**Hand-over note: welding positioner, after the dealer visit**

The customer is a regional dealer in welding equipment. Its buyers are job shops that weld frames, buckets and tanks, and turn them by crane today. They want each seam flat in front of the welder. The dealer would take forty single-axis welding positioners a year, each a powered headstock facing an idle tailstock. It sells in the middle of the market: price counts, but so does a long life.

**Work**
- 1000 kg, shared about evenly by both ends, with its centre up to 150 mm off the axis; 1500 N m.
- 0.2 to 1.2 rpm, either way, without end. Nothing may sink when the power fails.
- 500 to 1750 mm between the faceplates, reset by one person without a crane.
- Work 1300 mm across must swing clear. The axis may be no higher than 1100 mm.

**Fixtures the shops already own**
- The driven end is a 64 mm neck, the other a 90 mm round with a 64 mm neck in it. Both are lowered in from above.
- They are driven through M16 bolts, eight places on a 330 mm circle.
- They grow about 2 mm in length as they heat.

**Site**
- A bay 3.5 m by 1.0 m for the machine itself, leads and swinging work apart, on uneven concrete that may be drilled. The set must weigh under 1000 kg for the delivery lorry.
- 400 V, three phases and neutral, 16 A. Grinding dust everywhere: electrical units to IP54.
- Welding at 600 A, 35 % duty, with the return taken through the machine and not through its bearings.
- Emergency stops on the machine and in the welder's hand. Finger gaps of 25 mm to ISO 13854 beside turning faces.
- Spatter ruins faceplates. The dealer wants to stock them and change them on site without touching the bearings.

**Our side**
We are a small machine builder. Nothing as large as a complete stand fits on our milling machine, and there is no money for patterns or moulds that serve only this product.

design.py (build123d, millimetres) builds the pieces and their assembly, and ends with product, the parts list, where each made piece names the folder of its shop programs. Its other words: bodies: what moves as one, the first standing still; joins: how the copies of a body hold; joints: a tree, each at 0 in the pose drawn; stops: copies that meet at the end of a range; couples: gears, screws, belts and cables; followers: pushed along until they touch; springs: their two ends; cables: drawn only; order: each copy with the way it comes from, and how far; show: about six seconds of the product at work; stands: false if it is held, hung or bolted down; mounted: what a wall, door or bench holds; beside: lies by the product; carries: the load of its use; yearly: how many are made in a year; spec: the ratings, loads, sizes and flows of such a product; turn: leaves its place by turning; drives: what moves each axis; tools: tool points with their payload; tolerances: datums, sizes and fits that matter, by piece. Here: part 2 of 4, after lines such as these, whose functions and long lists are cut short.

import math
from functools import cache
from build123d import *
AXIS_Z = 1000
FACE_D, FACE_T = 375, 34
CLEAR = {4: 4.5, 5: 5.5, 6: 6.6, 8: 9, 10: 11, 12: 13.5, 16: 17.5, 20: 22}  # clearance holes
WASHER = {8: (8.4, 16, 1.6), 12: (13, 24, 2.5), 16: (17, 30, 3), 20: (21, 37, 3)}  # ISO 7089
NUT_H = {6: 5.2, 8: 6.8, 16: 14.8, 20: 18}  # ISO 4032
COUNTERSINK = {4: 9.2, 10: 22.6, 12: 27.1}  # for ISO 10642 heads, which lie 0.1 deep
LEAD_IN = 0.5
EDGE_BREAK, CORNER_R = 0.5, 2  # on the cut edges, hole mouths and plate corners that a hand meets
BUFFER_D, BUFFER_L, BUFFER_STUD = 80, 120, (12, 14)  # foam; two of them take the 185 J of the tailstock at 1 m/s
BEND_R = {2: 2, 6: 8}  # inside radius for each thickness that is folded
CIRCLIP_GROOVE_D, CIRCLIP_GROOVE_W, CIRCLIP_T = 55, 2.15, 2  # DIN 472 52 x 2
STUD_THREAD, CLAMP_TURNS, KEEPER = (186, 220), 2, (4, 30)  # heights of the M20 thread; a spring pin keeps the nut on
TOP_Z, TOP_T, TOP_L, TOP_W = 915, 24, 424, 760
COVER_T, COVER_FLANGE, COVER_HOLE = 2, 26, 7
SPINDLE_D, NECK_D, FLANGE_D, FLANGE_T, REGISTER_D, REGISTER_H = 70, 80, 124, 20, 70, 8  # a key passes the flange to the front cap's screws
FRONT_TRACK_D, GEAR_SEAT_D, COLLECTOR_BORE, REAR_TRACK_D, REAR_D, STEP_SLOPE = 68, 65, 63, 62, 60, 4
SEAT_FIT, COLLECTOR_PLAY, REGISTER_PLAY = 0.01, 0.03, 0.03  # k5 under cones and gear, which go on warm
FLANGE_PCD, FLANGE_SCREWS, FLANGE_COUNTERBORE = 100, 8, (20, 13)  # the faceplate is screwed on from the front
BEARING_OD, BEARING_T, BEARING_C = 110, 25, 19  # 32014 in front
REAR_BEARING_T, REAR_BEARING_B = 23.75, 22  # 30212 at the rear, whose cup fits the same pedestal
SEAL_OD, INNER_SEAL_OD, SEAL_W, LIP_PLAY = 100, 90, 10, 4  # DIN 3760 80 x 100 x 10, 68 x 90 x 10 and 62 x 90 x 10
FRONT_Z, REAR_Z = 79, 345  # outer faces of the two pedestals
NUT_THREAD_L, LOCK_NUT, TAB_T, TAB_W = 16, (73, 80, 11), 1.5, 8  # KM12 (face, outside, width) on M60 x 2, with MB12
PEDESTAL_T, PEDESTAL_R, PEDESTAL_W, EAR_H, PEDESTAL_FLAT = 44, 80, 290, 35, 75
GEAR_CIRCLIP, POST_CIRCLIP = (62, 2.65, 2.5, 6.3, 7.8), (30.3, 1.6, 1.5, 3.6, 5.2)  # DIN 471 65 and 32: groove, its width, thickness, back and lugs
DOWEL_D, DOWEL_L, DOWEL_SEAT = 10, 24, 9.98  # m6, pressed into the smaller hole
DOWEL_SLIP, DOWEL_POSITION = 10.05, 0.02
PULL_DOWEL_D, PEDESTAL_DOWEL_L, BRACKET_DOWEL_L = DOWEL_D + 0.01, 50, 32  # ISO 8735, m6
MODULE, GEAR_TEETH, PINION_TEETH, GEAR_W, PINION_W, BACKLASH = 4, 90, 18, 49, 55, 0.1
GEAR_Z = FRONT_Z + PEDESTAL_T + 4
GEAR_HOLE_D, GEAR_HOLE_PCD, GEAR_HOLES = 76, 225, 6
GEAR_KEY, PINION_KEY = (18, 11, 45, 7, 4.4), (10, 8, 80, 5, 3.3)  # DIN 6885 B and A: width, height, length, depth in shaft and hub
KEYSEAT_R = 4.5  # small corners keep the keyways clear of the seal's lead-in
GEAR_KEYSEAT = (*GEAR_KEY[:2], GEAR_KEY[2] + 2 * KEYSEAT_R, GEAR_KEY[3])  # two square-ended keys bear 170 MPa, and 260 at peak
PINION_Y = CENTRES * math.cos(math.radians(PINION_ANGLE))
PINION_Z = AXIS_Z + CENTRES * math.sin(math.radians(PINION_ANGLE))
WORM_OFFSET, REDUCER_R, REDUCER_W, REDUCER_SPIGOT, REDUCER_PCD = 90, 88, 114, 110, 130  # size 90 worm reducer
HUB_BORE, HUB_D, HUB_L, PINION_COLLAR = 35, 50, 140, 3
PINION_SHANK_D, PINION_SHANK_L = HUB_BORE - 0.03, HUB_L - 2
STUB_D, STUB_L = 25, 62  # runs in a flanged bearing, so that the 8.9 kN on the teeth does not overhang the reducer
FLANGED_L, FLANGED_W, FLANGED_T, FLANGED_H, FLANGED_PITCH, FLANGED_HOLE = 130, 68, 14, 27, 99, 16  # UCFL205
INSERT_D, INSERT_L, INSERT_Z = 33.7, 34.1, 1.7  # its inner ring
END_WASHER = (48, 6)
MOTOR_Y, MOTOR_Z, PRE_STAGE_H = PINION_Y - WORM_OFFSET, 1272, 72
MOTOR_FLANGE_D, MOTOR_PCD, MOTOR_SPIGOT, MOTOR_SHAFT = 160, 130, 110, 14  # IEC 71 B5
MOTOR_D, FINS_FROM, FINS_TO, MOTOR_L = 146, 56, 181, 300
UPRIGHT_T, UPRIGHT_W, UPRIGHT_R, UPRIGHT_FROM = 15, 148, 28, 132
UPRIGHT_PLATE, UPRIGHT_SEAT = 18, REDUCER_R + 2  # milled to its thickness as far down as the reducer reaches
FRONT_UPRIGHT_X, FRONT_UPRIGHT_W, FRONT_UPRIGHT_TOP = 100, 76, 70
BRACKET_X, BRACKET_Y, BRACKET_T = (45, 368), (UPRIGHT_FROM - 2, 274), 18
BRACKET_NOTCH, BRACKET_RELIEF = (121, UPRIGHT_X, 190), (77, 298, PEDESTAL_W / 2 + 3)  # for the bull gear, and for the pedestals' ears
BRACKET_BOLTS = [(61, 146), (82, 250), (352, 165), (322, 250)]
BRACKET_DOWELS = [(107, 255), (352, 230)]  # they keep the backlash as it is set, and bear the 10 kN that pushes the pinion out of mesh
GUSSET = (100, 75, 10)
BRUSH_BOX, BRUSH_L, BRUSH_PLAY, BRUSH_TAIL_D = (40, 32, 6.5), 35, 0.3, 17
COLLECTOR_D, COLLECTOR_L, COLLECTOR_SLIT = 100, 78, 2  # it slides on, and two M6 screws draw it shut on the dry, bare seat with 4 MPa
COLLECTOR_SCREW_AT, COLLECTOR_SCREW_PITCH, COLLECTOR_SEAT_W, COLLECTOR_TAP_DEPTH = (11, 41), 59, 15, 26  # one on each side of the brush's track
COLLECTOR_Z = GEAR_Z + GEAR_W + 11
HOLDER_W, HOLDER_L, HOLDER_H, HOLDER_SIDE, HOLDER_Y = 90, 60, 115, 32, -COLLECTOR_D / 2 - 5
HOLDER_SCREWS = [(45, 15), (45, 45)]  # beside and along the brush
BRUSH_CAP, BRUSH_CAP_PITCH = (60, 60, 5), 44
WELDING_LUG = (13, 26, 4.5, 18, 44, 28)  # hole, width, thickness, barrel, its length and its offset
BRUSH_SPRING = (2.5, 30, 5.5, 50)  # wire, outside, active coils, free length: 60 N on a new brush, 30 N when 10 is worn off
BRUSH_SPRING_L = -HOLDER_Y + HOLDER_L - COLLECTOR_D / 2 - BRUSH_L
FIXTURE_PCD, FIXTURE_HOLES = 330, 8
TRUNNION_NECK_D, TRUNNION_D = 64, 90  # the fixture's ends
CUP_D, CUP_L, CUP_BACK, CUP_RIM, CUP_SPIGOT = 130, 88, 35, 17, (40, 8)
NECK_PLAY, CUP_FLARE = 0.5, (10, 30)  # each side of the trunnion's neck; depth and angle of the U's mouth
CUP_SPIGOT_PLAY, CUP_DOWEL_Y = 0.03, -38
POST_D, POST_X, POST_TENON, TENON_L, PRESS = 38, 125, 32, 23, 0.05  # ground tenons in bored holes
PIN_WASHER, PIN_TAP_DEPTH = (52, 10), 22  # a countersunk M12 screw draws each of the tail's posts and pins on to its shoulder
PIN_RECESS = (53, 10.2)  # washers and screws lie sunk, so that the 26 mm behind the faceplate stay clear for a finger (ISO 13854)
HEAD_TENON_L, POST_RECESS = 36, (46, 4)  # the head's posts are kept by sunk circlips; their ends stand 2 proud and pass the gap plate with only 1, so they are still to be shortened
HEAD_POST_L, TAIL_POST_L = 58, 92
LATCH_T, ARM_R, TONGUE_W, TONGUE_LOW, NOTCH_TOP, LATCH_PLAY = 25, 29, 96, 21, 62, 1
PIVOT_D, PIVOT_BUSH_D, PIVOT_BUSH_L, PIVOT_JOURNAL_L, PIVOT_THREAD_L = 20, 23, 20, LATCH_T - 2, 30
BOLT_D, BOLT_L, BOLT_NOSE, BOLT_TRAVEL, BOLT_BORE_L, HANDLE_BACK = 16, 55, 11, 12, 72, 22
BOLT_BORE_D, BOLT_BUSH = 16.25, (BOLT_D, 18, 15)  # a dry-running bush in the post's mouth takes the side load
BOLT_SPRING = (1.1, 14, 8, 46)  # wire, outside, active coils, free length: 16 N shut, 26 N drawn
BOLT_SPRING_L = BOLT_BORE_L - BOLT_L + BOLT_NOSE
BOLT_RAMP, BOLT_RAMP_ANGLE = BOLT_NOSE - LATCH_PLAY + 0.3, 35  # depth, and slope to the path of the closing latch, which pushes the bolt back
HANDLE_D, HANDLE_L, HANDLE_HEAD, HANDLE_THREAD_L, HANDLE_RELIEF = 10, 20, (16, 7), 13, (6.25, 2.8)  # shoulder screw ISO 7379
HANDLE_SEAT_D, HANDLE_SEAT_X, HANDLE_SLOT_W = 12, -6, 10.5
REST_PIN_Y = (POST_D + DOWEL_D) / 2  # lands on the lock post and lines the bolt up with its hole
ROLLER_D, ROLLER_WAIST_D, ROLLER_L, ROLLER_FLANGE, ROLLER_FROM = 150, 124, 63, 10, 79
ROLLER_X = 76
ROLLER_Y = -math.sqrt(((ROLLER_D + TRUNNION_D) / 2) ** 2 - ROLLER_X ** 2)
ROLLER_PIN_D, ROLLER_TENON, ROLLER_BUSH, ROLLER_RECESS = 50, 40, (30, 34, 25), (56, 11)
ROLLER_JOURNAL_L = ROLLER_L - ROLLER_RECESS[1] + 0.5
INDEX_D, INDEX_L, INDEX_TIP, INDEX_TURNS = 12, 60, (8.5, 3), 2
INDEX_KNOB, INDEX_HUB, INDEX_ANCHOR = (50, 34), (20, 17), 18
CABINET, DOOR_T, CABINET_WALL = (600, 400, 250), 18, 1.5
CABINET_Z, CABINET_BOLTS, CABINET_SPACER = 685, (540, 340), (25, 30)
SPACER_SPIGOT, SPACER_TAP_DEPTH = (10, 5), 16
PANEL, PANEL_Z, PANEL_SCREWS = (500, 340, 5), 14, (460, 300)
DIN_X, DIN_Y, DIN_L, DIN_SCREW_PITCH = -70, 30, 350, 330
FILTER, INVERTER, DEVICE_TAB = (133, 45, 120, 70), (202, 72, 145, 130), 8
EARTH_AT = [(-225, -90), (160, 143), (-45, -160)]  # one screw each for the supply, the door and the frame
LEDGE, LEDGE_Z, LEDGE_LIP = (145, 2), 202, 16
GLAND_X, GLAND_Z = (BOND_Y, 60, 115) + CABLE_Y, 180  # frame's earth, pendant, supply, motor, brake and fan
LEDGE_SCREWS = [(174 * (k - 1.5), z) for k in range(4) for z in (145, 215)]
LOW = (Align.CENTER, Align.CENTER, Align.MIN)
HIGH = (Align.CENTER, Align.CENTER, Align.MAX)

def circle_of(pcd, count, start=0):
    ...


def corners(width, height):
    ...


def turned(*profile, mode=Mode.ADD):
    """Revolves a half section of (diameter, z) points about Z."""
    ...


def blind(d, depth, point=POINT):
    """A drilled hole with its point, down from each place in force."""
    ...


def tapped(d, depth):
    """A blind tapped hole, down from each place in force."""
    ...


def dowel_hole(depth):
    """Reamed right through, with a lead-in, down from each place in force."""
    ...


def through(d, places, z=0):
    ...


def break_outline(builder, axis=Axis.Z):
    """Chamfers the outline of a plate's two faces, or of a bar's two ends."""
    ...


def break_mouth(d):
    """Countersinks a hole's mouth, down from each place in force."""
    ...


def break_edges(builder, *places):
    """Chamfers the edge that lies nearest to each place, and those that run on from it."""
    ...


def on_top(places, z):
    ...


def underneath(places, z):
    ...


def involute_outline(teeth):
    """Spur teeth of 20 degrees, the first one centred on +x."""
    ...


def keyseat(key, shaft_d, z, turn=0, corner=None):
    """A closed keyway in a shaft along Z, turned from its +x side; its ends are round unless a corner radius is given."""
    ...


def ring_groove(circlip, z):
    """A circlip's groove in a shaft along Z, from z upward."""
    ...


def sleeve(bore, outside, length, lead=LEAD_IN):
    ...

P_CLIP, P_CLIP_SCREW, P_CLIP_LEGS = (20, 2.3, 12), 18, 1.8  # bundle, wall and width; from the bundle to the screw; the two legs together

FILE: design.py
FLANGE_HOLES, FLANGE_DOWELS = circle_of(FLANGE_PCD, FLANGE_SCREWS, 22.5), circle_of(FLANGE_PCD, 2)
SPINDLE_END, NUT_THREAD_D, TAB_SLOT_DEPTH = REAR_Z + NUT_THREAD_L, REAR_D - 0.04, 3.5
NUT_Z, RELIEF_D, RELIEF_Z = REAR_Z - BEARING_T + REAR_BEARING_T, 57, (REAR_Z - 5, REAR_Z - 2)  # the thread runs on under the tab washer
GEAR_GROOVES, NOSE_Z, NOSE_TAP_DEPTH = (GEAR_Z - GEAR_CIRCLIP[1], GEAR_Z + GEAR_W), FACE_T - REGISTER_H + 1, 29
TAB_SLOT = (TAB_W, TAB_SLOT_DEPTH, 2 * NUT_THREAD_L + 2 * TAB_W, TAB_SLOT_DEPTH)
SEATS = [  # diameter, fit, and where the seat begins
    (SPINDLE_D, SEAT_FIT, FRONT_Z),  # front cone
    (FRONT_TRACK_D, 0, FRONT_Z + BEARING_T + 5),  # inner seal
    (GEAR_SEAT_D, SEAT_FIT, FRONT_Z + PEDESTAL_T),  # bull gear and its circlips
    (COLLECTOR_BORE, -COLLECTOR_PLAY, COLLECTOR_Z),  # collector ring
    (REAR_TRACK_D, 0, REAR_Z - PEDESTAL_T),  # rear seal
    (REAR_D, SEAT_FIT, REAR_Z - BEARING_T - 1),  # rear cone
    (REAR_D - 0.6, 0, RELIEF_Z[0]),  # foot of its lead-in
]


def seat_profile():
    """The ground seats and the lead-ins between them, as (diameter, z)."""
    points = []
    for (d, fit, start), (next_d, _, next_start) in zip(SEATS, SEATS[1:]):
        points += [(d + fit, start), (d + fit, next_start - STEP_SLOPE * (d - next_d) / 2)]
    return points + [(SEATS[-1][0], SEATS[-1][2])]


def make_spindle():
    """The front cone sits against the neck. The rear cone has nothing before it: the lock nut drives it along its seat and sets the preload, once both pedestals are bolted down."""
    back, register = FACE_T + FLANGE_T, REGISTER_D - REGISTER_PLAY
    with BuildPart() as spindle:
        turned((0, NOSE_Z), (register - 2, NOSE_Z), (register, NOSE_Z + 1), (register, FACE_T), (FLANGE_D - 2, FACE_T), (FLANGE_D, FACE_T + 1), (FLANGE_D, back - 1),
               (FLANGE_D - 2, back), (NECK_D, back), (NECK_D, FRONT_Z - 2), (NECK_D - 1.5, FRONT_Z), *seat_profile(), (RELIEF_D, RELIEF_Z[0]),
               (RELIEF_D, RELIEF_Z[1]), (NUT_THREAD_D, RELIEF_Z[1]), (NUT_THREAD_D, SPINDLE_END - 1.5), (NUT_THREAD_D - 3, SPINDLE_END), (0, SPINDLE_END))
        for z in GEAR_GROOVES:
            ring_groove(GEAR_CIRCLIP, z)
        through(12, FLANGE_HOLES)  # M12
        through(DOWEL_SLIP, FLANGE_DOWELS)
        with underneath([(0, 0)], NOSE_Z):
            tapped(16, NOSE_TAP_DEPTH)
        for turn in (0, 180):
            keyseat(GEAR_KEYSEAT, GEAR_SEAT_D, GEAR_Z + GEAR_W / 2, turn, KEYSEAT_R)
        keyseat(TAB_SLOT, REAR_D, SPINDLE_END)
    return spindle.part


COLLECTOR_SCREWS = [Location((*COLLECTOR_SCREW_AT, (COLLECTOR_L + i * COLLECTOR_SCREW_PITCH) / 2), (0, 90, 0)) for i in (-1, 1)]


def make_collector_ring():
    """A slit collar: slackened, it comes off by hand. The slit also clears the brush's dust."""
    with BuildPart() as ring:
        add(sleeve(COLLECTOR_BORE, COLLECTOR_D, COLLECTOR_L))
        with Locations(*COLLECTOR_SCREWS):
            Cylinder(COLLECTOR_SEAT_W / 2, COLLECTOR_D / 2, align=LOW, mode=Mode.SUBTRACT)
            Box(COLLECTOR_SEAT_W, COLLECTOR_D / 2, COLLECTOR_D / 2, align=(Align.CENTER, Align.MIN, Align.MIN), mode=Mode.SUBTRACT)  # each screw's seat runs out at the rim
            Cylinder(CLEAR[6] / 2, COLLECTOR_SCREW_AT[0], align=HIGH, mode=Mode.SUBTRACT)
            tapped(6, COLLECTOR_TAP_DEPTH)
        Box(COLLECTOR_SLIT, COLLECTOR_D, COLLECTOR_L, align=(Align.CENTER, Align.MIN, Align.MIN), mode=Mode.SUBTRACT)
    return ring.part


# ================================================================ drive
GEAR_WINDOWS, GEAR_HOLDING = circle_of(GEAR_HOLE_PCD, GEAR_HOLES, 30), circle_of(300, GEAR_HOLES)


def make_bull_gear():
    with BuildPart() as gear:
        extrude(involute_outline(GEAR_TEETH), amount=GEAR_W, dir=(0, 0, 1))
        Hole(GEAR_SEAT_D / 2)
        turned((0, -1), (GEAR_SEAT_D + 4, -1), (GEAR_SEAT_D, 1), (0, 1), mode=Mode.SUBTRACT)
        Box(GEAR_SEAT_D + 2 * GEAR_KEY[4], GEAR_KEY[0], GEAR_W, align=LOW, mode=Mode.SUBTRACT)
        through(GEAR_HOLE_D, GEAR_WINDOWS)
        through(CLEAR[6], GEAR_HOLDING)  # hold the blank down while it is cut
    return gear.part


PINION_HUB_Z, STUB_FIT_D = PINION_W + PINION_COLLAR, STUB_D - 0.01
PINION_END, PINION_KEY_Z, PINION_TAP_DEPTH, PINION_COLLAR_D = PINION_HUB_Z + PINION_SHANK_L, PINION_HUB_Z + HUB_L / 2, 28, 46


def make_pinion_shaft():
    """The shank goes through the reducer's hollow hub, the stub through the flanged bearing."""
    shank = PINION_SHANK_D
    with BuildPart() as pinion:
        extrude(involute_outline(PINION_TEETH), amount=PINION_W, dir=(0, 0, 1))
        turned((0, PINION_W), (PINION_COLLAR_D, PINION_W), (PINION_COLLAR_D, PINION_HUB_Z), (shank, PINION_HUB_Z), (shank, PINION_END - 1), (shank - 2, PINION_END), (0, PINION_END))
        turned((0, -STUB_L), (STUB_FIT_D - 2, -STUB_L), (STUB_FIT_D, 1 - STUB_L), (STUB_FIT_D, 0), (0, 0))
        keyseat(PINION_KEY, HUB_BORE, PINION_KEY_Z)
        with Locations((0, 0, PINION_END)):
            tapped(12, PINION_TAP_DEPTH)
    return pinion.part


def make_end_washer():
    with BuildPart() as washer:
        Cylinder(END_WASHER[0] / 2, END_WASHER[1], align=LOW)
        Hole(CLEAR[12] / 2)
    return washer.part


def make_bracket_foot():
    """Its underside is milled, and its bolt holes are drilled, once the bracket is welded."""
    (front, back), (near, far), (gear_from, gear_to, gear_y), (toe, heel, ear_y) = BRACKET_X, BRACKET_Y, BRACKET_NOTCH, BRACKET_RELIEF
    with BuildPart() as foot:
        with BuildSketch() as outline:
            Polygon((front, near), (toe, near), (toe, ear_y), (gear_from, ear_y), (gear_from, gear_y), (gear_to, gear_y), (gear_to, near), (heel, near), (heel, ear_y), (back, ear_y),
                    (back, far), (front, far), align=None)
            fillet(outline.vertices().filter_by(lambda v: abs(v.Y - gear_y) < 0.01), 8)
            fillet(outline.vertices().filter_by(lambda v: abs(v.Y - ear_y) < 0.01), 3)
        extrude(amount=BRACKET_T)
        through(CLEAR[12], BRACKET_BOLTS)
        with on_top(BRACKET_DOWELS, BRACKET_T):
            dowel_hole(BRACKET_T)
    return foot.part


REDUCER_HOLES = circle_of(REDUCER_PCD, 4, 45)
UPRIGHT_H = PINION_Z - TOP_Z - BRACKET_T


def make_bracket_upright():
    """About the pinion's axis. The seat and the register for the reducer's side flange are milled square to the foot after welding."""
    half = UPRIGHT_W / 2
    with BuildPart() as upright:
        with BuildSketch() as outline:
            Polygon((-half, half), (-half, -half), (UPRIGHT_FROM - PINION_Y, -UPRIGHT_H), (half, -UPRIGHT_H), (half, half), align=None)
            fillet(outline.vertices().group_by(Axis.Y)[-1], UPRIGHT_R)
            Circle(REDUCER_SPIGOT / 2, mode=Mode.SUBTRACT)
        extrude(amount=UPRIGHT_PLATE)
        with Locations((0, -UPRIGHT_SEAT, UPRIGHT_T)):
            Box(UPRIGHT_W, 2 * UPRIGHT_SEAT, UPRIGHT_T, align=(Align.CENTER, Align.MIN, Align.MIN), mode=Mode.SUBTRACT)
        turned((0, UPRIGHT_T), (REDUCER_SPIGOT + 2 * LEAD_IN, UPRIGHT_T), (REDUCER_SPIGOT, UPRIGHT_T - LEAD_IN), (0, UPRIGHT_T - LEAD_IN), mode=Mode.SUBTRACT)
        with underneath(REDUCER_HOLES, 0):
            CounterSinkHole(CLEAR[10] / 2, COUNTERSINK[10] / 2, counter_sink_angle=90)
    return upright.part


FLANGED_HOLES = [(0, i * FLANGED_PITCH / 2) for i in (-1, 1)]


def make_bracket_front():
    """About the pinion's axis; narrow, so that a key reaches the reducer's screws past it. The flanged bearing aligns itself, and is bolted where the stub puts it."""
    with BuildPart() as front:
        with BuildSketch() as outline:
            with Locations((0, -UPRIGHT_H)):
                Rectangle(FRONT_UPRIGHT_W, UPRIGHT_H + FRONT_UPRIGHT_TOP, align=(Align.CENTER, Align.MIN))
            fillet(outline.vertices().group_by(Axis.Y)[-1], 20)
        extrude(amount=UPRIGHT_T)
        through(STUB_D + 15, [(0, 0)])
        through(12, FLANGED_HOLES)  # M12
    return front.part


def make_bracket_gusset():
    length, height, thickness = GUSSET
    with BuildPart() as gusset:
        with BuildSketch():
            Polygon((12, 0), (length, 0), (length, 12), (12, height), (0, height), (0, 12), align=None)
        extrude(amount=thickness)
    return gusset.part


# ================================================================ welding return
HOLDER_CAP_HOLES = corners(BRUSH_CAP_PITCH, BRUSH_CAP_PITCH)
HOLDER_TAP_DEPTH = 15


def make_brush_holder():
    """Insulates the brush from the frame; z runs outward along the brush."""
    with BuildPart() as holder:
        with Locations((-HOLDER_SIDE, TOP_Z - AXIS_Z)):
            Box(HOLDER_W, HOLDER_H, HOLDER_L, align=Align.MIN)
        with BuildSketch():
            RectangleRounded(*BRUSH_BOX)
        extrude(amount=HOLDER_L, mode=Mode.SUBTRACT)
        with on_top(HOLDER_CAP_HOLES, HOLDER_L):
            tapped(5, HOLDER_TAP_DEPTH)
        with Locations(*[Location((x, 0, z), (90, 0, 0)) for x, z in HOLDER_SCREWS]):
            Hole(CLEAR[8] / 2)
    return holder.part


def make_brush_cap():
    """Seats the spring; its slot drops over the brush's tail."""
    with BuildPart() as cap:
        with BuildSketch():
            RectangleRounded(*BRUSH_CAP[:2], 5)
            with Locations((0, -BRUSH_CAP[1] / 2)):
                SlotCenterToCenter(BRUSH_CAP[1], BRUSH_TAIL_D + 3, rotation=90, mode=Mode.SUBTRACT)
        extrude(amount=BRUSH_CAP[2])
        through(CLEAR[5], HOLDER_CAP_HOLES)
    return cap.part


def make_brush_spring():
    return sleeve(BRUSH_SPRING[1] - 2 * BRUSH_SPRING[0], BRUSH_SPRING[1], BRUSH_SPRING_L, 0)


# ================================================================ faceplates and latches
FIXTURE_PLACES = circle_of(FIXTURE_PCD, FIXTURE_HOLES, 22.5)
POST_PLACES, ROLLER_PLACES = [(-POST_X, 0), (POST_X, 0)], [(-ROLLER_X, ROLLER_Y), (ROLLER_X, ROLLER_Y)]
FACE_DOWEL_DEPTH, CUP_COUNTERBORE = 14, (26, 17)


@cache
def faceplate():
    with BuildPart() as face:
        Cylinder(FACE_D / 2, FACE_T, align=HIGH)
        chamfer(face.edges().filter_by(GeomType.CIRCLE), 1)
        through(16, FIXTURE_PLACES)  # M16 for the fixture's driving bolts
        for side in (on_top(FIXTURE_PLACES, 0), underneath(FIXTURE_PLACES, -FACE_T)):
            with side:
                break_mouth(16)
        through(POST_TENON, POST_PLACES)
        with Locations((0, 0, -FACE_T)):
            Cylinder(REGISTER_D / 2, REGISTER_H, align=LOW, mode=Mode.SUBTRACT)  # H7 register for the spindle
        with on_top(FLANGE_HOLES, 0):
            CounterBoreHole(CLEAR[12] / 2, FLANGE_COUNTERBORE[0] / 2, FLANGE_COUNTERBORE[1])
            break_mouth(FLANGE_COUNTERBORE[0])
        with underneath(FLANGE_DOWELS, -FACE_T):
            blind(DOWEL_SEAT, FACE_DOWEL_DEPTH)
    return face.part


def make_head_faceplate():
    with BuildPart() as face:
        add(faceplate())
        Hole(CUP_SPIGOT[0] / 2)
        with on_top(POST_PLACES, -FACE_T):
            Cylinder(POST_RECESS[0] / 2, POST_RECESS[1], align=LOW, mode=Mode.SUBTRACT)
        with underneath(POST_PLACES, -FACE_T):
            break_mouth(POST_RECESS[0])
        with Locations((0, CUP_DOWEL_Y, 0)):
            blind(DOWEL_SEAT, FACE_DOWEL_DEPTH)
    return face.part


def make_tail_faceplate():
    with BuildPart() as face:
        add(faceplate())
        through(ROLLER_TENON, ROLLER_PLACES)
        with on_top(POST_PLACES + ROLLER_PLACES, -FACE_T):
            Cylinder(PIN_RECESS[0] / 2, PIN_RECESS[1], align=LOW, mode=Mode.SUBTRACT)
        with underneath(POST_PLACES + ROLLER_PLACES, -FACE_T):
            break_mouth(PIN_RECESS[0])
    return face.part


def make_cup():
    """The fixture's head trunnion drops into its U, whose floor puts it on the axis. One screw from the front draws the cup to the spindle."""
    spigot, deep, (flare, angle) = CUP_SPIGOT[0] - CUP_SPIGOT_PLAY, CUP_SPIGOT[1], CUP_FLARE
    half = TRUNNION_NECK_D / 2 + NECK_PLAY
    mouth = half + flare * math.tan(math.radians(angle))
    with BuildPart() as cup:
        turned((0, -deep), (spigot - 2, -deep), (spigot, 1 - deep), (spigot, 0), (CUP_D - 2, 0), (CUP_D, 1), (CUP_D, CUP_L - 1), (CUP_D - 2, CUP_L), (0, CUP_L))
        with BuildSketch(Plane.XY.offset(CUP_BACK)):
            with BuildLine():
                ThreePointArc((-half, NECK_PLAY), (0, -TRUNNION_NECK_D / 2), (half, NECK_PLAY))
                side = Polyline((half, NECK_PLAY), (half, CUP_RIM - flare), (mouth, CUP_RIM), (CUP_D, CUP_RIM), (CUP_D, CUP_D), (0, CUP_D))
                mirror(side, about=Plane.YZ)
            make_face()
        extrude(amount=CUP_L, mode=Mode.SUBTRACT)
        front = cup.faces().sort_by(Axis.Z)[-1]
        chamfer(front.edges().sort_by(SortBy.LENGTH)[:-1], EDGE_BREAK)  # all but the turned rim
        with Locations((0, 0, CUP_BACK)):
            CounterBoreHole(CLEAR[16] / 2, CUP_COUNTERBORE[0] / 2, CUP_COUNTERBORE[1])
            break_mouth(CUP_COUNTERBORE[0])
        with underneath([(0, CUP_DOWEL_Y)], 0):
            blind(DOWEL_D, FACE_DOWEL_DEPTH)
    return cup.part


LATCH_BOLT_HOLE, REST_PIN_DEPTH = BOLT_D + 0.5, 14


def make_latch():
    """An arch that swings on the post at +x; its tongue closes over the trunnion's neck."""
    inner = POST_X - ARM_R
    notch = inner - TONGUE_W / 2
    with BuildPart() as latch:
        with BuildSketch() as outline:
            with BuildLine():
                CenterArc((0, 0), POST_X + ARM_R, 0, 90)
                ThreePointArc((POST_X + ARM_R, 0), (POST_X, -ARM_R), (inner, 0))
                Line((inner, 0), (inner, NOTCH_TOP - notch / 2))
                ThreePointArc((inner, NOTCH_TOP - notch / 2), (inner - notch / 2, NOTCH_TOP), (TONGUE_W / 2, NOTCH_TOP - notch / 2))
                Polyline((TONGUE_W / 2, NOTCH_TOP - notch / 2), (TONGUE_W / 2, TONGUE_LOW), (0, TONGUE_LOW))
                mirror(about=Plane.YZ)
            make_face()
            Circle(TRUNNION_NECK_D / 2 + NECK_PLAY, mode=Mode.SUBTRACT)
        extrude(amount=LATCH_T)
        break_outline(latch)
        through(PIVOT_BUSH_D, [(POST_X, 0)])
        through(LATCH_BOLT_HOLE, [(-POST_X, 0)])
        with underneath([(-POST_X, REST_PIN_Y)], 0):
            blind(DOWEL_SEAT, REST_PIN_DEPTH)
    return latch.part


def tenon(d, length):
    """The end of a post that is pressed into a faceplate, as (diameter, z)."""
    return [(0, -length), (d - 1, -length), (d + PRESS, 2 - length), (d + PRESS, 0)]


POST_GROOVE_Z = POST_RECESS[1] - FACE_T - POST_CIRCLIP[1]


def tenon_thread():
    with underneath([(0, 0)], -TENON_L):
        tapped(12, PIN_TAP_DEPTH)


def make_pin_washer():
    with BuildPart() as washer:
        Cylinder(PIN_WASHER[0] / 2, PIN_WASHER[1], align=LOW)
        with Locations((0, 0, PIN_WASHER[1])):
            CounterSinkHole(CLEAR[12] / 2, COUNTERSINK[12] / 2, counter_sink_angle=90)
    return washer.part


def pivot_post(length, tenon_length):
    """The journal is shorter than the latch is thick, so that the nut takes up whatever the plate measures."""
    journal, shoulder = PIVOT_D - 0.04, length + PIVOT_JOURNAL_L
    tip = shoulder + PIVOT_THREAD_L
    turned(*tenon(POST_TENON, tenon_length), (POST_D, 0), (POST_D, length - 1), (POST_D - 2, length), (journal, length), (journal, shoulder - LEAD_IN), (journal - 1, shoulder),
           (16, shoulder), (16, tip - 1.5), (13, tip), (0, tip))


def make_head_pivot_post():
    with BuildPart() as post:
        pivot_post(HEAD_POST_L, HEAD_TENON_L)
        ring_groove(POST_CIRCLIP, POST_GROOVE_Z)
    return post.part


def make_tail_pivot_post():
    with BuildPart() as post:
        pivot_post(TAIL_POST_L, TENON_L)
        tenon_thread()
    return post.part


BOLT_BUSH_DEPTH = BOLT_BUSH[2] + LEAD_IN


def lock_post(length, tenon_length):
    """A barrel for the sprung bolt, with a slot for its handle and a notch beside the slot's outer end."""
    seat, handle = BOLT_BUSH[1], length - HANDLE_BACK
    turned(*tenon(POST_TENON, tenon_length), (POST_D, 0), (POST_D, length - 1), (POST_D - 2, length), (seat + 1, length), (seat, length - LEAD_IN), (seat, length - BOLT_BUSH_DEPTH),
           (BOLT_BORE_D, length - BOLT_BUSH_DEPTH), (BOLT_BORE_D, length - BOLT_BORE_L), (0, length - BOLT_BORE_L))
    with BuildSketch(Plane.YZ) as slot:
        with Locations((0, handle - BOLT_TRAVEL / 2)):
            SlotOverall(BOLT_TRAVEL + HANDLE_D, HANDLE_SLOT_W, rotation=90)
        with Locations((0, handle + HANDLE_D / 2)):
            Rectangle(POST_D, HANDLE_SLOT_W, align=Align.MAX)
    extrude(slot.sketch, amount=-POST_D, mode=Mode.SUBTRACT)


def make_head_lock_post():
    with BuildPart() as post:
        lock_post(HEAD_POST_L - LATCH_PLAY, HEAD_TENON_L)
        ring_groove(POST_CIRCLIP, POST_GROOVE_Z)
    return post.part


def make_tail_lock_post():
    with BuildPart() as post:
        lock_post(TAIL_POST_L - LATCH_PLAY, TENON_L)
        tenon_thread()
    return post.part


BOLT_PLAY, BOLT_RAMP_RUN = 0.04, BOLT_RAMP / math.tan(math.radians(BOLT_RAMP_ANGLE))
BOLT_TAP_Z = BOLT_L - BOLT_NOSE - HANDLE_BACK


def make_lock_bolt():
    """The ramp faces the closing latch; the straight side below it bears the load. The handle keeps it that way round."""
    d = BOLT_D - BOLT_PLAY
    with BuildPart() as bolt:
        turned((0, 0), (d - 1, 0), (d, LEAD_IN), (d, BOLT_L - LEAD_IN), (d - 1, BOLT_L), (0, BOLT_L))
        with BuildSketch(Plane.YZ):
            Polygon((BOLT_D / 2, BOLT_L - BOLT_RAMP), (BOLT_D / 2, BOLT_L), (BOLT_D / 2 - BOLT_RAMP_RUN, BOLT_L), align=None)
        extrude(amount=BOLT_D, both=True, mode=Mode.SUBTRACT)
        with Locations(Location((HANDLE_SEAT_X, 0, BOLT_TAP_Z), (0, -90, 0))):
            Cylinder(HANDLE_SEAT_D / 2, BOLT_D, align=LOW, mode=Mode.SUBTRACT)
            Hole(8 / 2)  # M8
    return bolt.part


def make_bolt_spring():
    return sleeve(BOLT_SPRING[1] - 2 * BOLT_SPRING[0], BOLT_SPRING[1], BOLT_SPRING_L, 0)


def make_roller():
    """The tail trunnion lies on the flanges of two of them, free to float along the axis; the latch passes between the flanges."""
    bore, (recess, deep), inner, outer = ROLLER_BUSH[1], ROLLER_RECESS, ROLLER_FLANGE, ROLLER_L - ROLLER_FLANGE
    with BuildPart() as roller:
        turned((bore, 0), (ROLLER_D - 2, 0), (ROLLER_D, 1), (ROLLER_D, inner), (ROLLER_WAIST_D, inner), (ROLLER_WAIST_D, outer), (ROLLER_D, outer), (ROLLER_D, ROLLER_L - 1),
               (ROLLER_D - 2, ROLLER_L), (recess, ROLLER_L), (recess, ROLLER_L - deep), (bore + 2, ROLLER_L - deep), (bore, ROLLER_L - deep - 1))
        break_edges(roller, (0, ROLLER_D / 2, inner), (0, ROLLER_D / 2, outer), (0, recess / 2, ROLLER_L))
    return roller.part


ROLLER_PIN_END, ROLLER_TAP_DEPTH = ROLLER_FROM + ROLLER_JOURNAL_L, 22


def make_roller_pin():
    journal, shoulder = ROLLER_BUSH[0] - 0.04, ROLLER_FROM - 0.3
    with BuildPart() as pin:
        turned(*tenon(ROLLER_TENON, TENON_L), (ROLLER_PIN_D, 0), (ROLLER_PIN_D, shoulder - 1), (ROLLER_PIN_D - 2, shoulder), (journal, shoulder), (journal, ROLLER_PIN_END - 1),
               (journal - 2, ROLLER_PIN_END), (0, ROLLER_PIN_END))
        with Locations((0, 0, ROLLER_PIN_END)):
            tapped(12, ROLLER_TAP_DEPTH)
        tenon_thread()
    return pin.part


# ================================================================ cabinet
def make_cabinet_spacer():
    """A tapped boss, welded to the column's back."""
    (d, length), (spigot, deep) = CABINET_SPACER, SPACER_SPIGOT
    with BuildPart() as spacer:
        turned((0, -deep), (spigot - 1, -deep), (spigot, LEAD_IN - deep), (spigot, 0), (d, 0), (d, length - LEAD_IN), (d - 1, length), (0, length))
        with Locations((0, 0, length)):
            tapped(8, SPACER_TAP_DEPTH)
    return spacer.part


def device_holes(device):
    return [(device[0], DIN_Y + i * (device[2] / 2 + DEVICE_TAB)) for i in (-1, 1)]


DIN_HOLES = [(DIN_X + i * DIN_SCREW_PITCH / 2, DIN_Y) for i in (-1, 1)]
PANEL_M4 = DIN_HOLES + device_holes(FILTER) + device_holes(INVERTER)


def make_mounting_panel():
    with BuildPart() as panel:
        with BuildSketch():
            RectangleRounded(*PANEL[:2], 5)
        extrude(amount=PANEL[2])
        through(CLEAR[8], corners(*PANEL_SCREWS))
        through(4, PANEL_M4)  # M4
        through(5, EARTH_AT)  # M5
    return panel.part


LEDGE_EDGE, GLAND_HOLE, LEDGE_HOLE = -CABINET[0] / 2 - 4, 20.2, 34

def make_cabinet_ledge():
    """Lies under the cabinet and stands out below the door; the glands pass it and seal on the cabinet's own floor. Its y runs toward the wall."""
    length, t = LEDGE
    x, far = LEDGE_EDGE, CABINET[0] / 2
    with BuildPart() as ledge:
        with BuildSketch(Plane.XZ) as section:
            Polygon((x, 0), (far, 0), (far, t), (x + t, t), (x + t, LEDGE_LIP), (x, LEDGE_LIP), align=None)
            fillet(section.vertices().sort_by_distance((x + t, t, 0))[0], BEND_R[t])
            fillet(section.vertices().sort_by_distance((x, 0, 0))[0], BEND_R[t] + t)
        extrude(amount=length / 2, both=True)
        break_edges(ledge, *[(0, i * length / 2, z) for i in (-1, 1) for z in (0, t)], (x, 0, LEDGE_LIP), (x + t, 0, LEDGE_LIP), (far, 0, 0))
        through(LEDGE_HOLE, [(x, LEDGE_Z - GLAND_Z) for x in GLAND_X])
        through(CLEAR[5], [(x, LEDGE_Z - z) for x, z in LEDGE_SCREWS])
    return ledge.part


# ================================================================ standard parts
FLATS = {6: 10, 8: 13, 10: 16, 12: 18, 16: 24, 20: 30}


def shank(d, length):
    turned((0, -length), (d - 1.2, -length), (d, 0.6 - length), (d, 0), (0, 0))


def hexagon(flats, height, mode=Mode.ADD, z=0):
    with BuildSketch(Plane.XY.offset(z)) as section:
        RegularPolygon(flats / 2, 6, major_radius=False)
    extrude(section.sketch, amount=height, mode=mode)


@cache
def cap_screw(d, length):
    """ISO 4762"""
    head = {5: 8.5, 6: 10, 8: 13, 12: 18, 16: 24}[d]
    with BuildPart() as screw:
        shank(d, length)
        turned((0, 0), (head, 0), (head, 0.9 * d), (head - 0.2 * d, d), (0, d))
        hexagon({5: 4, 6: 5, 8: 6, 12: 10, 16: 14}[d], -0.55 * d, Mode.SUBTRACT, d)
    return screw.part


@cache
def button_screw(d, length):
    """ISO 7380"""
    head, high = {4: 7.6, 5: 9.5, 6: 10.5, 8: 14, 10: 17.5}[d], 0.55 * d
    with BuildPart() as screw:
        shank(d, length)
        with BuildSketch(Plane.XZ):
            with BuildLine():
                Polyline((0.4 * d, high), (0, high), (0, 0), (head / 2, 0), (head / 2, 0.15 * high))
                RadiusArc((head / 2, 0.15 * high), (0.4 * d, high), -0.55 * head)
            make_face()
        revolve(axis=Axis.Z)
        hexagon({4: 2.5, 5: 3, 6: 4, 8: 5, 10: 6}[d], -0.6 * high, Mode.SUBTRACT, high)
    return screw.part


@cache
def countersunk_screw(d, length):
    """ISO 10642"""
    with BuildPart() as screw:
        shank(d, length)
        turned((0, 0), (2.24 * d, 0), (d, -0.62 * d), (0, -0.62 * d))
        hexagon(0.6 * d, -0.44 * d, Mode.SUBTRACT)
    return screw.part


@cache
def set_screw(d, length):
    """ISO 4026"""
    with BuildPart() as screw:
        shank(d, length)
        hexagon(d / 2, -0.4 * d, Mode.SUBTRACT)
    return screw.part


@cache
def hex_bolt(d, length):
    """ISO 4017"""
    with BuildPart() as bolt:
        shank(d, length)
        hexagon(FLATS[d], {12: 7.5, 16: 10}[d])
    return bolt.part


@cache
def nut(d, insert=0):
    """ISO 4032; with an insert, ISO 7040"""
    high = NUT_H[d]
    with BuildPart() as part:
        hexagon(FLATS[d], high)
        if insert:
            turned((0, high), (0.94 * FLATS[d], high), (0.8 * FLATS[d], high + insert), (0, high + insert))
        Hole(d / 2)
    return part.part


def washer(d):
    return sleeve(*WASHER[d], 0)


@cache
def stud(d, length):
    with BuildPart() as rod:
        shank(d, length)
    return rod.part


def make_bolt_handle():
    """z = 0 bears on the bolt."""
    (head, high), (root, width) = HANDLE_HEAD, HANDLE_RELIEF
    with BuildPart() as handle:
        turned((0, -HANDLE_THREAD_L), (6.5, -HANDLE_THREAD_L), (8, 0.75 - HANDLE_THREAD_L), (8, -width), (root, -width), (root, 0), (HANDLE_D, 0), (HANDLE_D, HANDLE_L),
               (head, HANDLE_L), (head, HANDLE_L + high - 0.6), (head - 1.2, HANDLE_L + high), (0, HANDLE_L + high))
        hexagon(5, -4.2, Mode.SUBTRACT, HANDLE_L + high)
    return handle.part


def disc_spring(bore, outside, thickness, high):
    """As fitted."""
    with BuildPart() as disc:
        turned((outside, 0), (outside, thickness), (bore, high), (bore, high - thickness))
    return disc.part


def make_dowel():
    with BuildPart() as dowel:
        Cylinder(DOWEL_D / 2, DOWEL_L, align=LOW)
        chamfer(dowel.edges().filter_by(GeomType.CIRCLE), 1)
    return dowel.part


@cache
def pull_dowel(length):
    """ISO 8735: tapered at z = 0, and tapped M6 from the top for a puller."""
    with BuildPart() as dowel:
        turned((0, 0), (PULL_DOWEL_D - 1.6, 0), (PULL_DOWEL_D, 3), (PULL_DOWEL_D, length - LEAD_IN), (PULL_DOWEL_D - 1, length), (0, length))
        with Locations((0, 0, length)):
            tapped(6, 10)
    return dowel.part


def make_keeper_pin():
    with BuildPart() as pin:
        add(sleeve(KEEPER[0] - 1.6, *KEEPER, 0.3))
        Box(KEEPER[0], 0.5, KEEPER[1], align=(Align.MIN, Align.CENTER, Align.MIN), mode=Mode.SUBTRACT)
    return pin.part


def make_pinion_key():
    """Lies along Z, with its underside on x = 0."""
    width, height, length = PINION_KEY[:3]
    with BuildPart() as key:
        with BuildSketch(Plane.YZ):
            SlotOverall(length, width, rotation=90)
        extrude(amount=height)
    return key.part


def make_gear_key():
    width, height, length = GEAR_KEY[:3]
    with BuildPart() as key:
        Box(height, width, length, align=(Align.MIN, Align.CENTER, Align.CENTER))
    return key.part


def make_flanged_housing():
    """With the insert's outer ring; its back lies on z = 0."""
    with BuildPart() as housing:
        with BuildSketch():
            Circle(FLANGED_W / 2)
            with Locations(*FLANGED_HOLES):
                Circle((FLANGED_L - FLANGED_PITCH) / 2)
            make_hull()
        extrude(amount=FLANGED_T)
        turned((0, FLANGED_T), (FLANGED_W - 4, FLANGED_T), (FLANGED_W - 6, FLANGED_H), (0, FLANGED_H))
        with Locations(Location((0, 0, FLANGED_H - 5.5), (0, -90, 0))):
            Cylinder(3.5, FLANGED_W / 2 + 8, align=LOW)  # grease nipple
        Hole(INSERT_D / 2 + 0.05)
        through(FLANGED_HOLE, FLANGED_HOLES)
    return housing.part


def make_circlip():
    r = CIRCLIP_GROOVE_D / 2
    with BuildPart() as ring:
        with BuildSketch():
            Circle(r)
            with Locations((0, -0.9)):
                Circle(r - 3.8, mode=Mode.SUBTRACT)
            with Locations((-6, 3.6 - r), (6, 3.6 - r)):
                Circle(2.9)
                Circle(1.25, mode=Mode.SUBTRACT)
            Rectangle(7.6, 2 * r, align=(Align.CENTER, Align.MAX), mode=Mode.SUBTRACT)
        extrude(amount=CIRCLIP_T)
    return ring.part


@cache
def shaft_circlip(circlip):
    """DIN 471, as it lies in its groove."""
    root, _, thickness, back, lug = circlip
    r, lugs = root / 2, [(i * lug, -math.sqrt((root / 2 + lug / 2) ** 2 - lug ** 2)) for i in (-1, 1)]
    with BuildPart() as ring:
        with BuildSketch():
            with Locations((0, 0.2 * back)):
                Circle(r + 0.8 * back)
            with Locations(*lugs):
                Circle(0.48 * lug)
                Circle(0.2 * lug, mode=Mode.SUBTRACT)
            Circle(r, mode=Mode.SUBTRACT)
            Rectangle(1.2 * lug, root, align=(Align.CENTER, Align.MAX), mode=Mode.SUBTRACT)
        extrude(amount=thickness)
    return ring.part


def make_stop_buffer():
    """z = 0 bears on its end stop."""
    with BuildPart() as buffer:
        shank(*BUFFER_STUD)
        turned((0, 0), (BUFFER_D, 0), (BUFFER_D, BUFFER_L - 1), (BUFFER_D - 2, BUFFER_L), (0, BUFFER_L))
    return buffer.part


def make_index_screw():
    """Its brass tip bears on z = 0, and its head is moulded into the knob."""
    tip, proud = INDEX_TIP
    with BuildPart() as screw:
        turned((0, 0), (tip, 0), (tip, proud), (INDEX_D - 2, proud), (INDEX_D, proud + 1), (INDEX_D, INDEX_L + INDEX_ANCHOR), (0, INDEX_L + INDEX_ANCHOR))
    return screw.part


def make_index_knob():
    """DIN 6336; its hub's face is z = 0."""
    (d, high), (hub, neck) = INDEX_KNOB, INDEX_HUB
    with BuildPart() as knob:
        with BuildSketch(Plane.XY.offset(neck)) as star:
            Circle(d / 2)
            with PolarLocations(0.56 * d, 7):
                Circle(0.15 * d, mode=Mode.SUBTRACT)
            fillet(star.vertices(), 3)
        extrude(amount=high - neck)
        fillet(knob.faces().sort_by(Axis.Z)[-1].edges(), 2)
        Cylinder(hub / 2, neck, align=LOW)
        Cylinder(INDEX_D / 2, INDEX_ANCHOR, align=LOW, mode=Mode.SUBTRACT)
    return knob.part


def make_grease_nipple():
    """DIN 71412 A, M6"""
    with BuildPart() as nipple:
        shank(6, 5.5)
        hexagon(7, 3)
        turned((0, 3), (6, 3), (4.9, 4.4), (4.9, 5.8), (6.5, 6.8), (6.5, 7.9), (3.2, 10.5), (0, 10.5))
    return nipple.part


def hole_plug(hole, head, high, fingers):
    """Snaps into a cover's sheet."""
    neck, barb = hole - 0.1, hole + 0.8
    with BuildPart() as plug:
        turned((0, high), (head - high, high), (head, high / 2), (head, 0), (neck, 0), (neck, -COVER_T), (barb, -3.8), (neck - 1, -8.7), (neck - 2.4, -8.7), (neck - 2.4, 0), (0, 0))
        with Locations((0, 0, -0.8)):
            with PolarLocations(hole / 2, fingers):
                Box(10, 2, 8, align=HIGH, mode=Mode.SUBTRACT)
    return plug.part


def make_p_clip():
    """Shut on its cables, which run along y; the screw is at +x."""
    bundle, wall, width = P_CLIP
    with BuildPart() as clip:
        with BuildSketch(Plane.XZ):
            Rectangle(P_CLIP_SCREW + width / 2, P_CLIP_LEGS, align=Align.MIN)
            with Locations((0, bundle / 2 + wall)):
                Circle(bundle / 2 + wall)
                Circle(bundle / 2, mode=Mode.SUBTRACT)
        extrude(amount=width / 2, both=True)
        through(5.3, [(P_CLIP_SCREW, 0)])
    return clip.part


RACE, REAR_RACE = (96.4, 107.2), (90.8, 100.9)  # the raceway of a 32014's and a 30212's cup at its two ends


def bearing_cup(race):
    """Its back lies on z = 0."""
    with BuildPart() as cup:
        turned((race[0], 0), (BEARING_OD - 3, 0), (BEARING_OD, 1.5), (BEARING_OD, BEARING_C), (race[1], BEARING_C))
    return cup.part


def make_bearing_cone():
    """32014; its back lies on z = BEARING_T."""
    with BuildPart() as cone:
        turned((SPINDLE_D, 0), (82, 0), (82, 3), (81, 3), (88.6, 21), (92, 21), (92, BEARING_T), (SPINDLE_D + 3, BEARING_T), (SPINDLE_D, BEARING_T - 1.5))
        with PolarLocations(0, 24):
            with Locations(Location((44.6, 0, 3.6), (0, 14.2, 0))):
                Cone(4.4, 4.93, 16.6, align=LOW)
    return cone.part


def make_rear_bearing_cone():
    """30212; its back lies on z = REAR_BEARING_T."""
    front, back = REAR_BEARING_T - REAR_BEARING_B, REAR_BEARING_T
    with BuildPart() as cone:
        turned((REAR_D + 2, front), (73, front), (73, 4.6), (70.4, 4.6), (76.4, 19.6), (84, 19.6), (84, back), (REAR_D + 4, back), (REAR_D, back - 2), (REAR_D, front + 1))
        with PolarLocations(0, 19):
            with Locations(Location((40.8, 0, 4.8), (0, 13.1, 0))):
                Cone(5.65, 6.1, 15, align=LOW)
    return cone.part


@cache
def shaft_seal(shaft, outside):
    """Its closed back lies on z = 0."""
    with BuildPart() as seal:
        turned((shaft + 4.4, 0), (outside - 1.4, 0), (outside, 1), (outside, SEAL_W - 1), (outside - 1.4, SEAL_W), (outside - 5.6, SEAL_W), (outside - 5.6, 2.8), (shaft + 6, 2.8),
               (shaft + 5, 4.2), (shaft + 7.2, 8), (shaft + 6, 9.5), (shaft + 4.6, 9.5), (shaft, 7.2), (shaft + 4, 2.8))
    return seal.part


def make_lock_nut():
    face, outside, width = LOCK_NUT
    with BuildPart() as km:
        turned((REAR_D, 0), (face, 0), (outside, 2), (outside, width), (REAR_D, width))
        with PolarLocations(outside / 2, 4):
            Box(6, 7, 30, mode=Mode.SUBTRACT)
    return km.part


def make_tab_washer():
    with BuildPart() as mb:
        with BuildSketch():
            Circle(LOCK_NUT[0] / 2)
            with PolarLocations(LOCK_NUT[0] / 2 + 2.5, 17):
                Rectangle(8, 6.5)
            Circle(REAR_D / 2 + 0.1, mode=Mode.SUBTRACT)
            with Locations((REAR_D / 2, 0)):
                Rectangle(2 * TAB_SLOT_DEPTH - 0.6, TAB_W - 0.3)
        extrude(amount=TAB_T)
    return mb.part


def make_brush():
    """z = 0 is the collector's axis, along x."""
    with BuildPart() as brush:
        with Locations((0, 0, COLLECTOR_D / 2 + BRUSH_L)):
            Box(BRUSH_BOX[0] - BRUSH_PLAY, BRUSH_BOX[1] - BRUSH_PLAY, BRUSH_L + 10, align=HIGH)
        chamfer(brush.edges().filter_by(Axis.Z), BRUSH_BOX[2])
        Cylinder(COLLECTOR_D / 2, COLLECTOR_L, rotation=(0, 90, 0), mode=Mode.SUBTRACT)
    return brush.part


EARTH_LUG, DOOR_LUG, BOND_LUG = (5.3, 9.5, 0.8, 4, 17), (6.4, 11, 0.8, 4, 19), (5.3, 11, 1.2, 8, 26)  # hole, width, thickness, barrel, reach
WIDE_WASHER, STAR_WASHER, DOOR_STAR_WASHER, SEALING_WASHER = (8.4, 24, 2), (5.3, 10, 1), (6.4, 11, 1), (8.4, 19, 2.5)


def make_cable_lug():
    """Its barrel stands square to the palm."""
    hole, width, thickness, barrel, length, offset = WELDING_LUG
    with BuildPart() as part:
        with BuildSketch():
            SlotCenterPoint((0, offset / 2), (0, 0), width)
            Circle(hole / 2, mode=Mode.SUBTRACT)
        extrude(amount=thickness)
        with Locations((0, offset)):
            Cylinder(barrel / 2, length, align=LOW)
    return part.part


def lug(hole, width, thickness, barrel, reach):
    with BuildPart() as part:
        with BuildSketch():
            SlotCenterPoint((width / 3, 0), (0, 0), width)
            Circle(hole / 2, mode=Mode.SUBTRACT)
        extrude(amount=thickness)
        with Locations(Location((width, 0, barrel / 2), (0, 90, 0))):
            Cylinder(barrel / 2, reach - width, align=LOW)
    return part.part


def star_washer(bore, outside, thickness):
    with BuildPart() as star:
        add(sleeve(bore, outside, thickness, 0))
        with PolarLocations(outside / 2, 8):
            Box(2, 1.2, 3 * thickness, mode=Mode.SUBTRACT)
    return star.part


# ================================================================ reducer: z is the output's axis, the worm stands along y at -x
WORM_D, WORM_WHEEL_D, WORM_JOURNAL_D, WORM_TOP, WORM_BOTTOM = 35, 144, 25, MOTOR_Z - PRE_STAGE_H - PINION_Z, -84
WORM_AXIS = Location((-WORM_OFFSET, 0, 0), (-90, 0, 0))
REDUCER_TAP_DEPTH, MOTOR_STUD_DEPTH = 20, 16
OIL_PLUG_D, OIL_PLUG_ANGLE, OIL_PLUG_Z = 18, 235, -27
MOTOR_HOLES = circle_of(MOTOR_PCD, 4, 45)


def make_worm_case():
    with BuildPart() as case:
        Cylinder(REDUCER_R, REDUCER_W)
        fillet(case.edges().filter_by(GeomType.CIRCLE), 6)
        with Locations((0, 0, -REDUCER_W / 2)):
            Cylinder((REDUCER_SPIGOT - 0.05) / 2, 4, align=HIGH)  # h8
        with Locations(WORM_AXIS * Pos(0, 0, WORM_BOTTOM)):
            Cylinder(40, WORM_TOP - WORM_BOTTOM, align=LOW)
            with Locations((0, 0, 8)):
                Cylinder(WORM_JOURNAL_D / 2 + 0.03, 2 * WORM_TOP, align=LOW, mode=Mode.SUBTRACT)
        with Locations(WORM_AXIS):
            Cylinder(28, 104, mode=Mode.SUBTRACT)
        Cylinder(REDUCER_R - 9, 64, mode=Mode.SUBTRACT)
        Hole(HUB_D / 2 + 0.03)
        with underneath(REDUCER_HOLES, -REDUCER_W / 2):
            Cylinder(10 / 2, REDUCER_TAP_DEPTH, align=HIGH, mode=Mode.SUBTRACT)
    return case.part


def make_worm_wheel():
    with BuildPart() as wheel:
        Cylinder(WORM_WHEEL_D / 2, 28)
        Cylinder(35, 63.8)
        Cylinder(HUB_D / 2, HUB_L)
        Hole(HUB_BORE / 2)
        Box(HUB_BORE / 2 + PINION_KEY[4], PINION_KEY[0], HUB_L, align=(Align.MIN, Align.CENTER, Align.CENTER), mode=Mode.SUBTRACT)
    return wheel.part


def make_worm():
    """With the pre-stage's output wheel on its upper end; z = 0 is level with the output."""
    with BuildPart() as worm:
        turned((0, WORM_BOTTOM + 8.1), (WORM_JOURNAL_D, WORM_BOTTOM + 8.1), (WORM_JOURNAL_D, -51.9), (WORM_D, -51.9), (WORM_D, 51.9), (WORM_JOURNAL_D, 51.9),
               (WORM_JOURNAL_D, WORM_TOP + 10), (110, WORM_TOP + 10), (110, WORM_TOP + 27), (0, WORM_TOP + 27))
    return worm.part


def make_pre_stage_case():
    """z = 0 is its IEC 71 B5 flange."""
    with BuildPart() as case:
        turned((WORM_JOURNAL_D + 1, -PRE_STAGE_H), (MOTOR_FLANGE_D - 16, -PRE_STAGE_H), (MOTOR_FLANGE_D, 8 - PRE_STAGE_H), (MOTOR_FLANGE_D, 0), (MOTOR_SPIGOT, 0), (MOTOR_SPIGOT, -4.5),
               (30.06, -4.5), (30.06, -24), (140, -24), (140, 8 - PRE_STAGE_H), (WORM_JOURNAL_D + 1, 8 - PRE_STAGE_H))
        with on_top(MOTOR_HOLES, 0):
            Cylinder(8 / 2, MOTOR_STUD_DEPTH + 3, align=HIGH, mode=Mode.SUBTRACT)
        plug = Plane.YZ.rotated((0, 0, OIL_PLUG_ANGLE)).offset(MOTOR_FLANGE_D / 2)
        with BuildSketch(plug):  # sunk oil plug
            with Locations((0, OIL_PLUG_Z)):
                Circle(OIL_PLUG_D / 2)
        extrude(amount=-2, mode=Mode.SUBTRACT)
        with BuildSketch(plug):
            with Locations((0, OIL_PLUG_Z)):
                RegularPolygon(4, 6, major_radius=False)
        extrude(amount=-7, mode=Mode.SUBTRACT)
    return case.part


def make_pre_stage_input():
    with BuildPart() as quill:
        turned((0, -44.5), (36, -44.5), (36, -24.1), (30, -24.1), (30, -5), (MOTOR_SHAFT, -5), (MOTOR_SHAFT, -31), (0, -31))
        with Locations((0, 0, -5)):
            Box(MOTOR_SHAFT / 2 + 2.3, 5, 26, align=(Align.MIN, Align.CENTER, Align.MAX), mode=Mode.SUBTRACT)
    return quill.part


# ================================================================ brake motor: z = 0 is the flange's face
MOTOR_FLANGE_T, STATOR_BORE, SHIELD_T, BRAKE_D, BRAKE_L, BRAKE_DISC_T = 10, 70, 10, 87, 36, 6
BOX_W, BOX_FROM, BOX_TO, BOX_Z = 80, MOTOR_D / 2 - 7, 112, 88
RECEPTACLE_D, RECEPTACLE_L, MOTOR_PLUG_L, MOTOR_PLUG_NUT = 23, 18, 48, 10  # M23 connectors
RECEPTACLES = [Location((BOX_W / 2 + RECEPTACLE_L, (BOX_FROM + BOX_TO) / 2, BOX_Z + z), (0, 90, 0)) for z in (-18, 18)]
BRAKE_Z = FINS_TO + SHIELD_T


def make_motor_flange():
    with BuildPart() as flange:
        turned((17.06, -3.5), (MOTOR_SPIGOT, -3.5), (MOTOR_SPIGOT, 0), (MOTOR_FLANGE_D, 0), (MOTOR_FLANGE_D, MOTOR_FLANGE_T - 1), (MOTOR_FLANGE_D - 2, MOTOR_FLANGE_T), (108, MOTOR_FLANGE_T), (108, 30),
               (128, 33), (134, FINS_FROM), (116, FINS_FROM), (96, 24), (17.06, 24))
        with PolarLocations(0, 4):  # ribs between the studs
            with Locations(Plane.XZ.offset(-8)):
                add(Solid.extrude(Face(Wire.make_polygon([(50, MOTOR_FLANGE_T), (78, MOTOR_FLANGE_T), (62, 33), (50, 33)])), (0, 0, 16)))
        through(10, MOTOR_HOLES)
    return flange.part


def make_motor_stator():
    with BuildPart() as stator:
        with BuildSketch(Plane.XY.offset(FINS_FROM)):
            Circle(MOTOR_D / 2 - 11)
            with PolarLocations(MOTOR_D / 2 - 7, 30):
                Rectangle(14, 3)
            with Locations((0, BOX_FROM)):
                Rectangle(BOX_W, 20, align=(Align.CENTER, Align.MAX))
                Rectangle(BOX_W + 4, 20, align=(Align.CENTER, Align.MIN), mode=Mode.SUBTRACT)
        extrude(amount=FINS_TO - FINS_FROM)
        with Locations((0, 0, FINS_TO)):
            Cylinder(MOTOR_D / 2 - 11, SHIELD_T, align=LOW)
            Cylinder(STATOR_BORE / 2 + 0.3, FINS_TO, align=HIGH, mode=Mode.SUBTRACT)
        Hole(17.06 / 2)
    return stator.part


def make_motor_rotor():
    with BuildPart() as rotor:
        turned((0, -30), (MOTOR_SHAFT - 1.4, -30), (MOTOR_SHAFT, -29.3), (MOTOR_SHAFT, -3), (17, -3), (17, 24.1), (24, 24.1), (24, FINS_FROM + 15), (STATOR_BORE, FINS_FROM + 15), (STATOR_BORE, FINS_TO - 15),
               (24, FINS_TO - 15), (24, FINS_TO - 0.1), (17, FINS_TO - 0.1), (17, BRAKE_Z), (MOTOR_SHAFT, BRAKE_Z), (MOTOR_SHAFT, BRAKE_Z + 20), (0, BRAKE_Z + 20))
        with Locations((0, 0, -7)):
            Box(MOTOR_SHAFT / 2 + 2, 5, 20, align=(Align.MIN, Align.CENTER, Align.MAX))  # key
    return rotor.part


def make_brake_magnet():
    with BuildPart() as brake:
        turned((25, BRAKE_Z + BRAKE_DISC_T), (BRAKE_D, BRAKE_Z + BRAKE_DISC_T), (BRAKE_D, BRAKE_Z + BRAKE_L), (25, BRAKE_Z + BRAKE_L))
        with on_top(circle_of(72, 3), BRAKE_Z):
            Cylinder(4, BRAKE_DISC_T, align=LOW)
    return brake.part


def make_brake_disc():
    with BuildPart() as disc:
        turned((MOTOR_SHAFT, BRAKE_Z), (62, BRAKE_Z), (62, BRAKE_Z + BRAKE_DISC_T), (24, BRAKE_Z + BRAKE_DISC_T), (24, BRAKE_Z + 18), (MOTOR_SHAFT, BRAKE_Z + 18))
    return disc.part


def make_motor_cowl():
    d = MOTOR_D - 4
    with BuildPart() as cowl:
        with Locations((0, 0, FINS_TO)):
            Cylinder(d / 2, MOTOR_L - FINS_TO, align=LOW)
        fillet(cowl.edges().group_by(Axis.Z)[-1], 4)
        with Locations((0, 0, MOTOR_L - 2)):
            Cylinder(d / 2 - 2, MOTOR_L, align=HIGH, mode=Mode.SUBTRACT)
        with BuildSketch(Plane.XY.offset(MOTOR_L)):  # air grille
            for r in (58, 49, 40, 31):
                Circle(r)
                Circle(r - 5, mode=Mode.SUBTRACT)
            with PolarLocations(0, 3):
                Rectangle(d, 5, mode=Mode.SUBTRACT)
        extrude(amount=-3, mode=Mode.SUBTRACT)
    return cowl.part


def make_motor_fan():
    """Runs by itself, so that the motor stays cool at low speed."""
    with BuildPart() as fan:
        with Locations((0, 0, MOTOR_L - 2)):
            Cylinder(24, 50, align=HIGH)
        with Locations((0, 0, MOTOR_L - 34)):
            with PolarLocations(42, 7):
                Box(42, 2, 28, rotation=(40, 0, 0))
    return fan.part


def make_terminal_box():
    with BuildPart() as box:
        with BuildSketch(Plane.XZ.offset(-BOX_FROM)):
            with Locations((0, BOX_Z)):
                RectangleRounded(BOX_W, BOX_W, 8)
        extrude(amount=BOX_FROM - BOX_TO)
        with Locations(*[Location((x, BOX_TO, BOX_Z + z), (-90, 0, 0)) for x, z in corners(BOX_W - 16, BOX_W - 16)]):
            Cylinder(3.5, 2, align=LOW)  # lid screws
        with Locations(*RECEPTACLES):
            Cylinder(RECEPTACLE_D / 2, RECEPTACLE_L, align=HIGH)
        with Locations((0, BOX_FROM, FINS_FROM)):
            Box(2 * BOX_W, 2, 20, align=(Align.CENTER, Align.MIN, Align.MAX), mode=Mode.SUBTRACT)
    return box.part


def make_motor_plug():
    """z = 0 is the end of its receptacle."""
    with BuildPart() as plug:
        turned((0, 0), (RECEPTACLE_D, 0), (RECEPTACLE_D, -MOTOR_PLUG_NUT), (28, -MOTOR_PLUG_NUT), (28, 10), (25, 10), (25, MOTOR_PLUG_L - 6), (17, MOTOR_PLUG_L), (0, MOTOR_PLUG_L))
    return plug.part


# ================================================================ electrical units
CASE_DEPTH = CABINET[2] - DOOR_T
RIVET_NUT_L, RIVET_NUT_THREAD = 14, 9  # closed at the end, so that no hole passes the seal
